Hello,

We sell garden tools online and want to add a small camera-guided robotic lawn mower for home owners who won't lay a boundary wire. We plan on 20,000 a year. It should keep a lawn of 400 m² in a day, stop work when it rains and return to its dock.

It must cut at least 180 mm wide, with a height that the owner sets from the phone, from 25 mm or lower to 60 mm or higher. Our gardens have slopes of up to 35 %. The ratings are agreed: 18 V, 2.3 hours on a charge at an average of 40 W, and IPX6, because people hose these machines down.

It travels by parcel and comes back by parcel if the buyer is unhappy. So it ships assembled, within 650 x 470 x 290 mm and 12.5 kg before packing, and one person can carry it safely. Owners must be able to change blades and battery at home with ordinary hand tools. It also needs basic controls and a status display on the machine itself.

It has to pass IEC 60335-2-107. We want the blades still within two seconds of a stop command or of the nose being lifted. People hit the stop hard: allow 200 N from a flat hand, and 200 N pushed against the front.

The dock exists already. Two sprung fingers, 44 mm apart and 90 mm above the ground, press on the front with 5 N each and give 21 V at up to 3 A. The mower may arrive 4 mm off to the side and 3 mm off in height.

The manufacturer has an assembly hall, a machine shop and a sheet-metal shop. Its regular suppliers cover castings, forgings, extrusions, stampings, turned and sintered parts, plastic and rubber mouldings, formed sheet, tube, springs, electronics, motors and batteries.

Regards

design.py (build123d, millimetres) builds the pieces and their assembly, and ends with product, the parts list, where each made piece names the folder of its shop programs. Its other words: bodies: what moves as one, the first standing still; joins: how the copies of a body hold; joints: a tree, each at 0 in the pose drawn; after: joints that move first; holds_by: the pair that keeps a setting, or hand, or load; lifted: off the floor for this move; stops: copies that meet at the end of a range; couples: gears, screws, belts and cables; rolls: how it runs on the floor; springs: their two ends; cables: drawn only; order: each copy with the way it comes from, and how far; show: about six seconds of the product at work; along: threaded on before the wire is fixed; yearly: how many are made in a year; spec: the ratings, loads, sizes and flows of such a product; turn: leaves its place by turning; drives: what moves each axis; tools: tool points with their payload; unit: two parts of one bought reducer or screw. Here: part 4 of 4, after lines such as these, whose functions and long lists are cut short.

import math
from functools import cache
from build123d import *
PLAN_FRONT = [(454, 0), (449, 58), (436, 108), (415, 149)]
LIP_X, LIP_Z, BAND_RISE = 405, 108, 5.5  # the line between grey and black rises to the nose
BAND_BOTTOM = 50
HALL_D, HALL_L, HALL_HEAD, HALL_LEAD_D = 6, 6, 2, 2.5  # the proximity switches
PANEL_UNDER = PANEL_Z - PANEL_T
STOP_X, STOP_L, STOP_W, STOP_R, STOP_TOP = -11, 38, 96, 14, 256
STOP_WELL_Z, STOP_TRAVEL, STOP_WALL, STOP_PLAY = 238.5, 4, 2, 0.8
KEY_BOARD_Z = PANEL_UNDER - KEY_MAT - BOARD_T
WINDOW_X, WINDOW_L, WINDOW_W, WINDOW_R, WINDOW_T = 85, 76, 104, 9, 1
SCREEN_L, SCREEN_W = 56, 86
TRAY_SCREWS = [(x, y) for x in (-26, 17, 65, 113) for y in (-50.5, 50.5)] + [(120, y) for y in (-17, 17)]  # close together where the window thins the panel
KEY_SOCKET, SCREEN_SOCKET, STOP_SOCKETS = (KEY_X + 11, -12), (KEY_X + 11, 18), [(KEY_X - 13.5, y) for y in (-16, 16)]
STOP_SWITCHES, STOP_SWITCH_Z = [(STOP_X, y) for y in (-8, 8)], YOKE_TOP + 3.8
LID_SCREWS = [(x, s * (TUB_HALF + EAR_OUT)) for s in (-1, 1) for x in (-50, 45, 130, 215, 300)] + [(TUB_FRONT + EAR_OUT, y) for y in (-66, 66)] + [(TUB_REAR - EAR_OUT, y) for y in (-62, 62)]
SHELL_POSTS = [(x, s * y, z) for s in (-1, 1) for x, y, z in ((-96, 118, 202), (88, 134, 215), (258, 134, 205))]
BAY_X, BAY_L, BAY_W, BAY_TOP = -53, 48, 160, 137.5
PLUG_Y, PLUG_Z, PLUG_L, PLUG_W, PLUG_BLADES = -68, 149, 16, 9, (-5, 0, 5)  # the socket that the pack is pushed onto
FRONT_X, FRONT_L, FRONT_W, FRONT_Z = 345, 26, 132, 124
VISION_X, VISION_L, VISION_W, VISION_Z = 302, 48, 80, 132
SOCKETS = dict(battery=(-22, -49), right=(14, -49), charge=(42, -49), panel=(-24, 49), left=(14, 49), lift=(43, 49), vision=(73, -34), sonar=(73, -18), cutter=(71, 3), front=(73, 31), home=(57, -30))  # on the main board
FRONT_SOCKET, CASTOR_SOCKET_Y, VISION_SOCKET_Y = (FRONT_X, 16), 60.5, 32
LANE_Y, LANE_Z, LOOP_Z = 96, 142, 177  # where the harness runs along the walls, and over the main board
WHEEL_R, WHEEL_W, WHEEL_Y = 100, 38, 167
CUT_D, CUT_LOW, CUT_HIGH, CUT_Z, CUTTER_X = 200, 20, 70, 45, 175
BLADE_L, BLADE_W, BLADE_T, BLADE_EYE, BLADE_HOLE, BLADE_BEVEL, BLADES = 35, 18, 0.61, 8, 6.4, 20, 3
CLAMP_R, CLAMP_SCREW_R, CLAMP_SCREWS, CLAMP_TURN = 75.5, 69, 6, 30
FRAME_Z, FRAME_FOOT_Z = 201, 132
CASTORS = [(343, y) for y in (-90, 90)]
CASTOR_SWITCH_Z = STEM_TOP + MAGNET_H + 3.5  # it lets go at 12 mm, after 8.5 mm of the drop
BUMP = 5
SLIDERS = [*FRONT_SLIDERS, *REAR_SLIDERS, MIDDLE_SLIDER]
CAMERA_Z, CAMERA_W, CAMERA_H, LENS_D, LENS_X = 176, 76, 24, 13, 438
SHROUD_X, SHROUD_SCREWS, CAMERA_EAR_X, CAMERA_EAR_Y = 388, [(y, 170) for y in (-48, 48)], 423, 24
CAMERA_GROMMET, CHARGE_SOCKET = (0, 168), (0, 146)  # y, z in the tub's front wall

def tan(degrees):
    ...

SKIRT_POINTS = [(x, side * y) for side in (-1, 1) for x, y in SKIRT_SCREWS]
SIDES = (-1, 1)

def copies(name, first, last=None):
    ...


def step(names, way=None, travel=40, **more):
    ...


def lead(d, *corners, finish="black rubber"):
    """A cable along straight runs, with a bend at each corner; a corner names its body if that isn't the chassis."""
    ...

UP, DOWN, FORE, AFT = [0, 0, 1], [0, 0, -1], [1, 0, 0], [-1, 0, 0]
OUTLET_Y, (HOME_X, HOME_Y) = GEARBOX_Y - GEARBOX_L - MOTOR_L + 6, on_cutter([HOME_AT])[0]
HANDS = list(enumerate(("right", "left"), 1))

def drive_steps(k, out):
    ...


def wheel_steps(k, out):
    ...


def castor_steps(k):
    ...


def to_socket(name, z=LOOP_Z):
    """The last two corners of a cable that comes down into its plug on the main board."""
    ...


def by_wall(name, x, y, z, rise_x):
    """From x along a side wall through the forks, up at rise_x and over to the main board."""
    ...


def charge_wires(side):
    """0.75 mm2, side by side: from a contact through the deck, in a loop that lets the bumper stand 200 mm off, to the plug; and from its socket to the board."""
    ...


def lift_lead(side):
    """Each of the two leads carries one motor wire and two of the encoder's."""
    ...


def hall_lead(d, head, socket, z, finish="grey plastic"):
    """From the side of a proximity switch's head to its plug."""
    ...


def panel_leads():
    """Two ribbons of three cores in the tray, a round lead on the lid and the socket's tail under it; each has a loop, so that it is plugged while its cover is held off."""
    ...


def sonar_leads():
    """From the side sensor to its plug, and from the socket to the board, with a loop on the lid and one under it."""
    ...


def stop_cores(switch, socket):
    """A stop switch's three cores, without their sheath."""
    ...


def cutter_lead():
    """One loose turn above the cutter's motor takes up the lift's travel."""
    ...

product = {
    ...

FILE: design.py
    # Rails
    #   VBAT  18 V (15 to 21), 12 A peak: the pack, through its protection board, the bay's socket and the 15 A fuse on the main board
    #   VM    VBAT behind the safety switch that both stop switches and the controller must hold on: the four motor stages
    #   VSYS  VBAT behind the power switch, which the panel's power key closes and the controller holds or drops; or the dock. Off, only leakage draws on the pack
    #   +12V  30 mA, regulator on VSYS: the gate drivers
    #   +5V   3 A, step-down converter on VSYS: vision computer, camera, side sensor, the motors' Hall sensors
    #   +3V3  0.5 A, regulator on +5V: controller, inertial unit, key board, display, front board, proximity switches, the lift's encoder
    #   CHG   21 V, 3 A from the dock: contacts, sealed plug, fuse, charge switch, shunt and blocking diode to VBAT; the controller charges from 0 to 45 C, and ends at 0.3 A
    # Loads and signals
    #   wheel motors (1.4 A, 3 A peak) and their Hall sensors: three-phase stages "right" and "left", one 8-core cable each
    #   cutter motor (3.3 A, 6.6 A peak) and its Hall sensors: three-phase stage "cutter", 8-core cable; all three brake through their windings
    #   lift motor (0.5 A) and its encoder: H-bridge "lift", two 3-core leads in a JST PH plug, which fits no other socket; home switch: input "home", 3-core cable
    #   bumper's Hall sensors on the front board, and the castors' switches on 3-core leads to it: inputs "front", 6-core cable. With either castor down
    #     a gate brakes the cutter; the wheels keep their supply, and with both down they back away. One castor down stops the mower itself only after 10 s
    #   two stop switches, keys, rain electrodes and display on the key board: "panel", 6-core cable through a sealed plug, and a ribbon to the display
    #   camera: to the vision computer, and that to "vision" by a 4-core cable; side sensor: "sonar", 4-core cable through a sealed plug
    "cables": [
        lead(5, (BAY_X, PLUG_Y, PLUG_Z + 2), (BAY_X, PLUG_Y, LOOP_Z), *to_socket("battery"), finish="red plastic"),
        *[lead(5, (0, side * OUTLET_Y, WHEEL_R + 24), (0, side * OUTLET_Y, LANE_Z - 1), (0, side * 82, LANE_Z - 1), (0, side * 82, LOOP_Z), *to_socket(hand)) for side, (k, hand) in zip(SIDES, HANDS)],
        cutter_lead(), *charge_wires(-1), *charge_wires(1), *map(lift_lead, SIDES),
        lead(HALL_LEAD_D, (HOME_X - 4, HOME_Y, FRAME_Z + 8), (HOME_X - 40, HOME_Y, FRAME_Z + 8), (HOME_X - 40, HOME_Y, LOOP_Z + 6), *to_socket("home", LOOP_Z + 6), finish="grey plastic"),
        *[hall_lead(HALL_LEAD_D, Vector(x, y, CASTOR_SWITCH_Z + HALL_L + 1), (FRONT_X, math.copysign(CASTOR_SOCKET_Y, y)), FRONT_Z + 7) for x, y in CASTORS],
        *[core for switch, socket in zip(STOP_SWITCHES, STOP_SOCKETS) for core in stop_cores(switch, socket)],
        lead(4, (*FRONT_SOCKET, FRONT_Z + 9), (*FRONT_SOCKET, LANE_Z + 14), (FRONT_X - 20, LANE_Y + 2.6, LANE_Z + 14), *by_wall("front", 270, LANE_Y + 2.6, LANE_Z, SOCKETS["front"][0]), finish="grey plastic"),
        lead(4, (CAMERA_EAR_X - 15, 0, CAMERA_Z), (CAMERA_EAR_X - 21, 0, CAMERA_Z), (SHROUD_X - 2, *CAMERA_GROMMET), (FRONT_X, *CAMERA_GROMMET), (VISION_X, VISION_SOCKET_Y, CAMERA_GROMMET[1]), (VISION_X, VISION_SOCKET_Y, VISION_Z + 8)),
        lead(4, (VISION_X, -VISION_SOCKET_Y, VISION_Z + 8), (VISION_X, -VISION_SOCKET_Y, LANE_Z + 14), (VISION_X, 3 - LANE_Y, LANE_Z + 14), *by_wall("vision", 270, 3 - LANE_Y, LANE_Z, SOCKETS["vision"][0])),
        *sonar_leads(), *panel_leads(),
        lead(0.5, (SCREEN_SOCKET[0] + 3, SCREEN_SOCKET[1], KEY_BOARD_Z - 1), (WINDOW_X - SCREEN_L / 2 - 7, SCREEN_SOCKET[1], KEY_BOARD_Z - 1), (WINDOW_X - SCREEN_L / 2 - 4, SCREEN_SOCKET[1], PANEL_UNDER - 5),
             (WINDOW_X - SCREEN_L / 2 + 5, SCREEN_SOCKET[1], PANEL_UNDER - 5), finish="white plastic"),
    ],
    "order": [
        step("Tub-1"), step("Charge socket-1", FORE, 25), step("Battery socket-1", UP), step(copies("Socket screw", 2), UP),
        step(copies("Castor switch", 2), UP), step("Lead screw bush-1", UP), step(copies("Guide rod", 2), UP),
        {"group": "carriage", "steps": [
            step("Cutter cup-1"), step("Rod bush-1, Rod bush-3, Home magnet-1", UP), step("Rod bush-2, Rod bush-4", DOWN, 20), step("Lift nut-1", DOWN, 25),
            step("Cutter motor-1, Cutter rotor-1", UP, 130), step(copies("Sealing washer", 9, 12), DOWN), step(copies("Cutter motor screw", 4), DOWN),
            step("Spindle seal-1", DOWN), step("Lead screw-1", UP, 70)]},
        step("@carriage", UP, 160),
        {"group": "lift frame", "steps": [
            step("Lift frame-1"), step("Lead screw bush-2", DOWN, 20), step("Lift motor-1, Lift motor shaft-1", DOWN), step(copies("Lift motor screw", 4), UP),
            step("Lift pinion-1", UP), step("Home switch-1", UP)]},
        step("@lift frame", UP, 100), step(copies("Frame screw", 4), UP, 90), step("Lift gear-1", UP), step("Gear clip-1", AFT, 20),
        step("Bellows-1", DOWN, 80), step("Bellows ring-1", DOWN, 90), step(copies("Ring screw", CLAMP_SCREWS), DOWN),
        step("Cutter hub-1", DOWN), step("Spindle screw-1", DOWN), step("Set screw-1", FORE, 25),
        *drive_steps(1, [0, -1, 0]), *drive_steps(2, [0, 1, 0]), *castor_steps(1), *castor_steps(2),
        step("Main board-1, Front board-1, Vision computer-1", UP, 80), step(copies("Board screw", 10), UP, 70),
        {"group": "camera", "steps": [step("Camera shroud-1"), step("Camera-1", AFT, 60), step(copies("Camera screw", 2), AFT, 50)]},
        step("Camera grommet-1", FORE, 20), step("@camera", FORE), step(copies("Shroud screw", 2), FORE),
        {"group": "lid", "steps": [step("Lid-1"), step("Panel socket-1, Sensor socket-1, Vent-1", UP, 25)]},
        step("Lid gasket-1", UP, 50), step("@lid", UP, 60), step(copies("Lid screw", len(LID_SCREWS)), UP),
        step(copies("Bumper spring", 2), DOWN, 30),
        {"group": "bumper", "steps": [
            step("Front band-1"), step(copies("Bumper magnet", 2), UP), step(copies("Charging contact", 2), FORE), step(copies("Ring terminal", 2), DOWN, 50), step(copies("Contact screw", 2), DOWN, 50),
            step("Nose-1", [1, 0, tan(BAND_RISE + 1)], 170), step(copies("Nose screw", 4), AFT, 20)]},
        step("Charge plug-1", FORE, 20), step("@bumper", FORE, 200), step(copies("Bumper slider", len(SLIDERS)), DOWN), step(copies("Slider screw", len(SLIDERS)), DOWN),
        *wheel_steps(1, [0, -1, 0]), *wheel_steps(2, [0, 1, 0]),
        {"group": "panel", "steps": [
            step("Panel-1"), step("Display window-1", UP), step("Display-1", DOWN), step("Keypad-1", DOWN), step("Key board-1", DOWN), step(copies("Rain electrode", 2), UP),
            step(copies("Drain gasket", 2), DOWN, 20)]},
        {"group": "tray", "steps": [step("Panel tray-1"), step("Panel grommet-1, Vent-2", DOWN, 20), step(copies("Stop switch", 2), UP, 20)]},
        {"group": "yoke", "steps": [step("Stop yoke-1"), step(copies("Stop magnet", 2), UP, 20)]},
        {"group": "shell", "steps": [
            step("Shell-1"), step("Side sensor-1", [0, 1, 0], 20), step("Panel gasket-1", UP), step("@panel", UP), step("Panel gasket-2", DOWN),
            step("@tray", DOWN, 60), step(copies("Tray washer", len(TRAY_SCREWS)), DOWN), step(copies("Tray screw", len(TRAY_SCREWS)), DOWN),
            step(copies("Stop spring", 2), UP), step("Stop bar-1", UP), step("@yoke", DOWN), step(copies("Stop screw", 2), DOWN)]},
        step("Panel plug-1, Sensor plug-1", UP, 20), step("@shell", UP, 170), step(copies("Shell screw", len(SHELL_POSTS)), DOWN),
        step("Right skirt-1, Left skirt-1", DOWN, 80), step(copies("Skirt screw", len(SKIRT_POINTS)), DOWN),
        step("@fork 1", DOWN, 70), step("@fork 2", DOWN, 70), step("Cutter guard-1", DOWN, 60), step(copies("Guard screw", 4), DOWN),
        {"group": "disc", "steps": [step("Cutter disc-1"), step(copies("Blade insert", BLADES), DOWN), step(copies("Blade", BLADES), DOWN), step(copies("Blade screw", BLADES), DOWN)]},
        step("@disc", DOWN), step(copies("Disc screw", 3), DOWN),
        {"group": "battery", "steps": [step("Battery-1"), step("Battery pad-1", UP)]}, step("@battery", DOWN, 100),
        {"group": "hatch", "steps": [step("Battery hatch-1"), step("Hatch gasket-1", UP)]}, step("@hatch", DOWN), step(copies("Hatch screw", 4), DOWN),
    ],
    "show": [
        {"move": {"lift": CUT_HIGH - CUT_Z, "spindle": -360}, "seconds": 1},
        {"move": {"lift": CUT_LOW - CUT_Z + 5, "spindle": -1800, "roll": 250}, "seconds": 1.8},
        {"move": {"spindle": -3600, "roll": 520}, "seconds": 1.5, "steady": True},
        {"move": {"bumper.slide": BUMP, "spindle": -3960}, "seconds": 0.3},
        {"move": {"bumper.slide": 0, "roll": 300, "lift": 0, "right castor.turn": 180, "left castor.turn": -180, "spindle": -5040}, "seconds": 1.2},
        {"move": {"stop bar": STOP_TRAVEL}, "seconds": 0.4},
    ],
    "spec": {"size": [579, 422, 256], "grams": 11000, "volts": 18, "watts": 40, "ip": "X6", "run_hours": 2.3,
             "loads": [{"on": "Stop bar-1", "newtons": 200, "way": DOWN, "at": [STOP_X, 0, STOP_TOP]}, {"on": "Front band-1", "newtons": 200, "way": AFT, "at": [PLAN_FRONT[0][0], 0, BAND_BOTTOM + 25]},
                       {"joint": "right wheel", "newton_metres": 9}]},
}
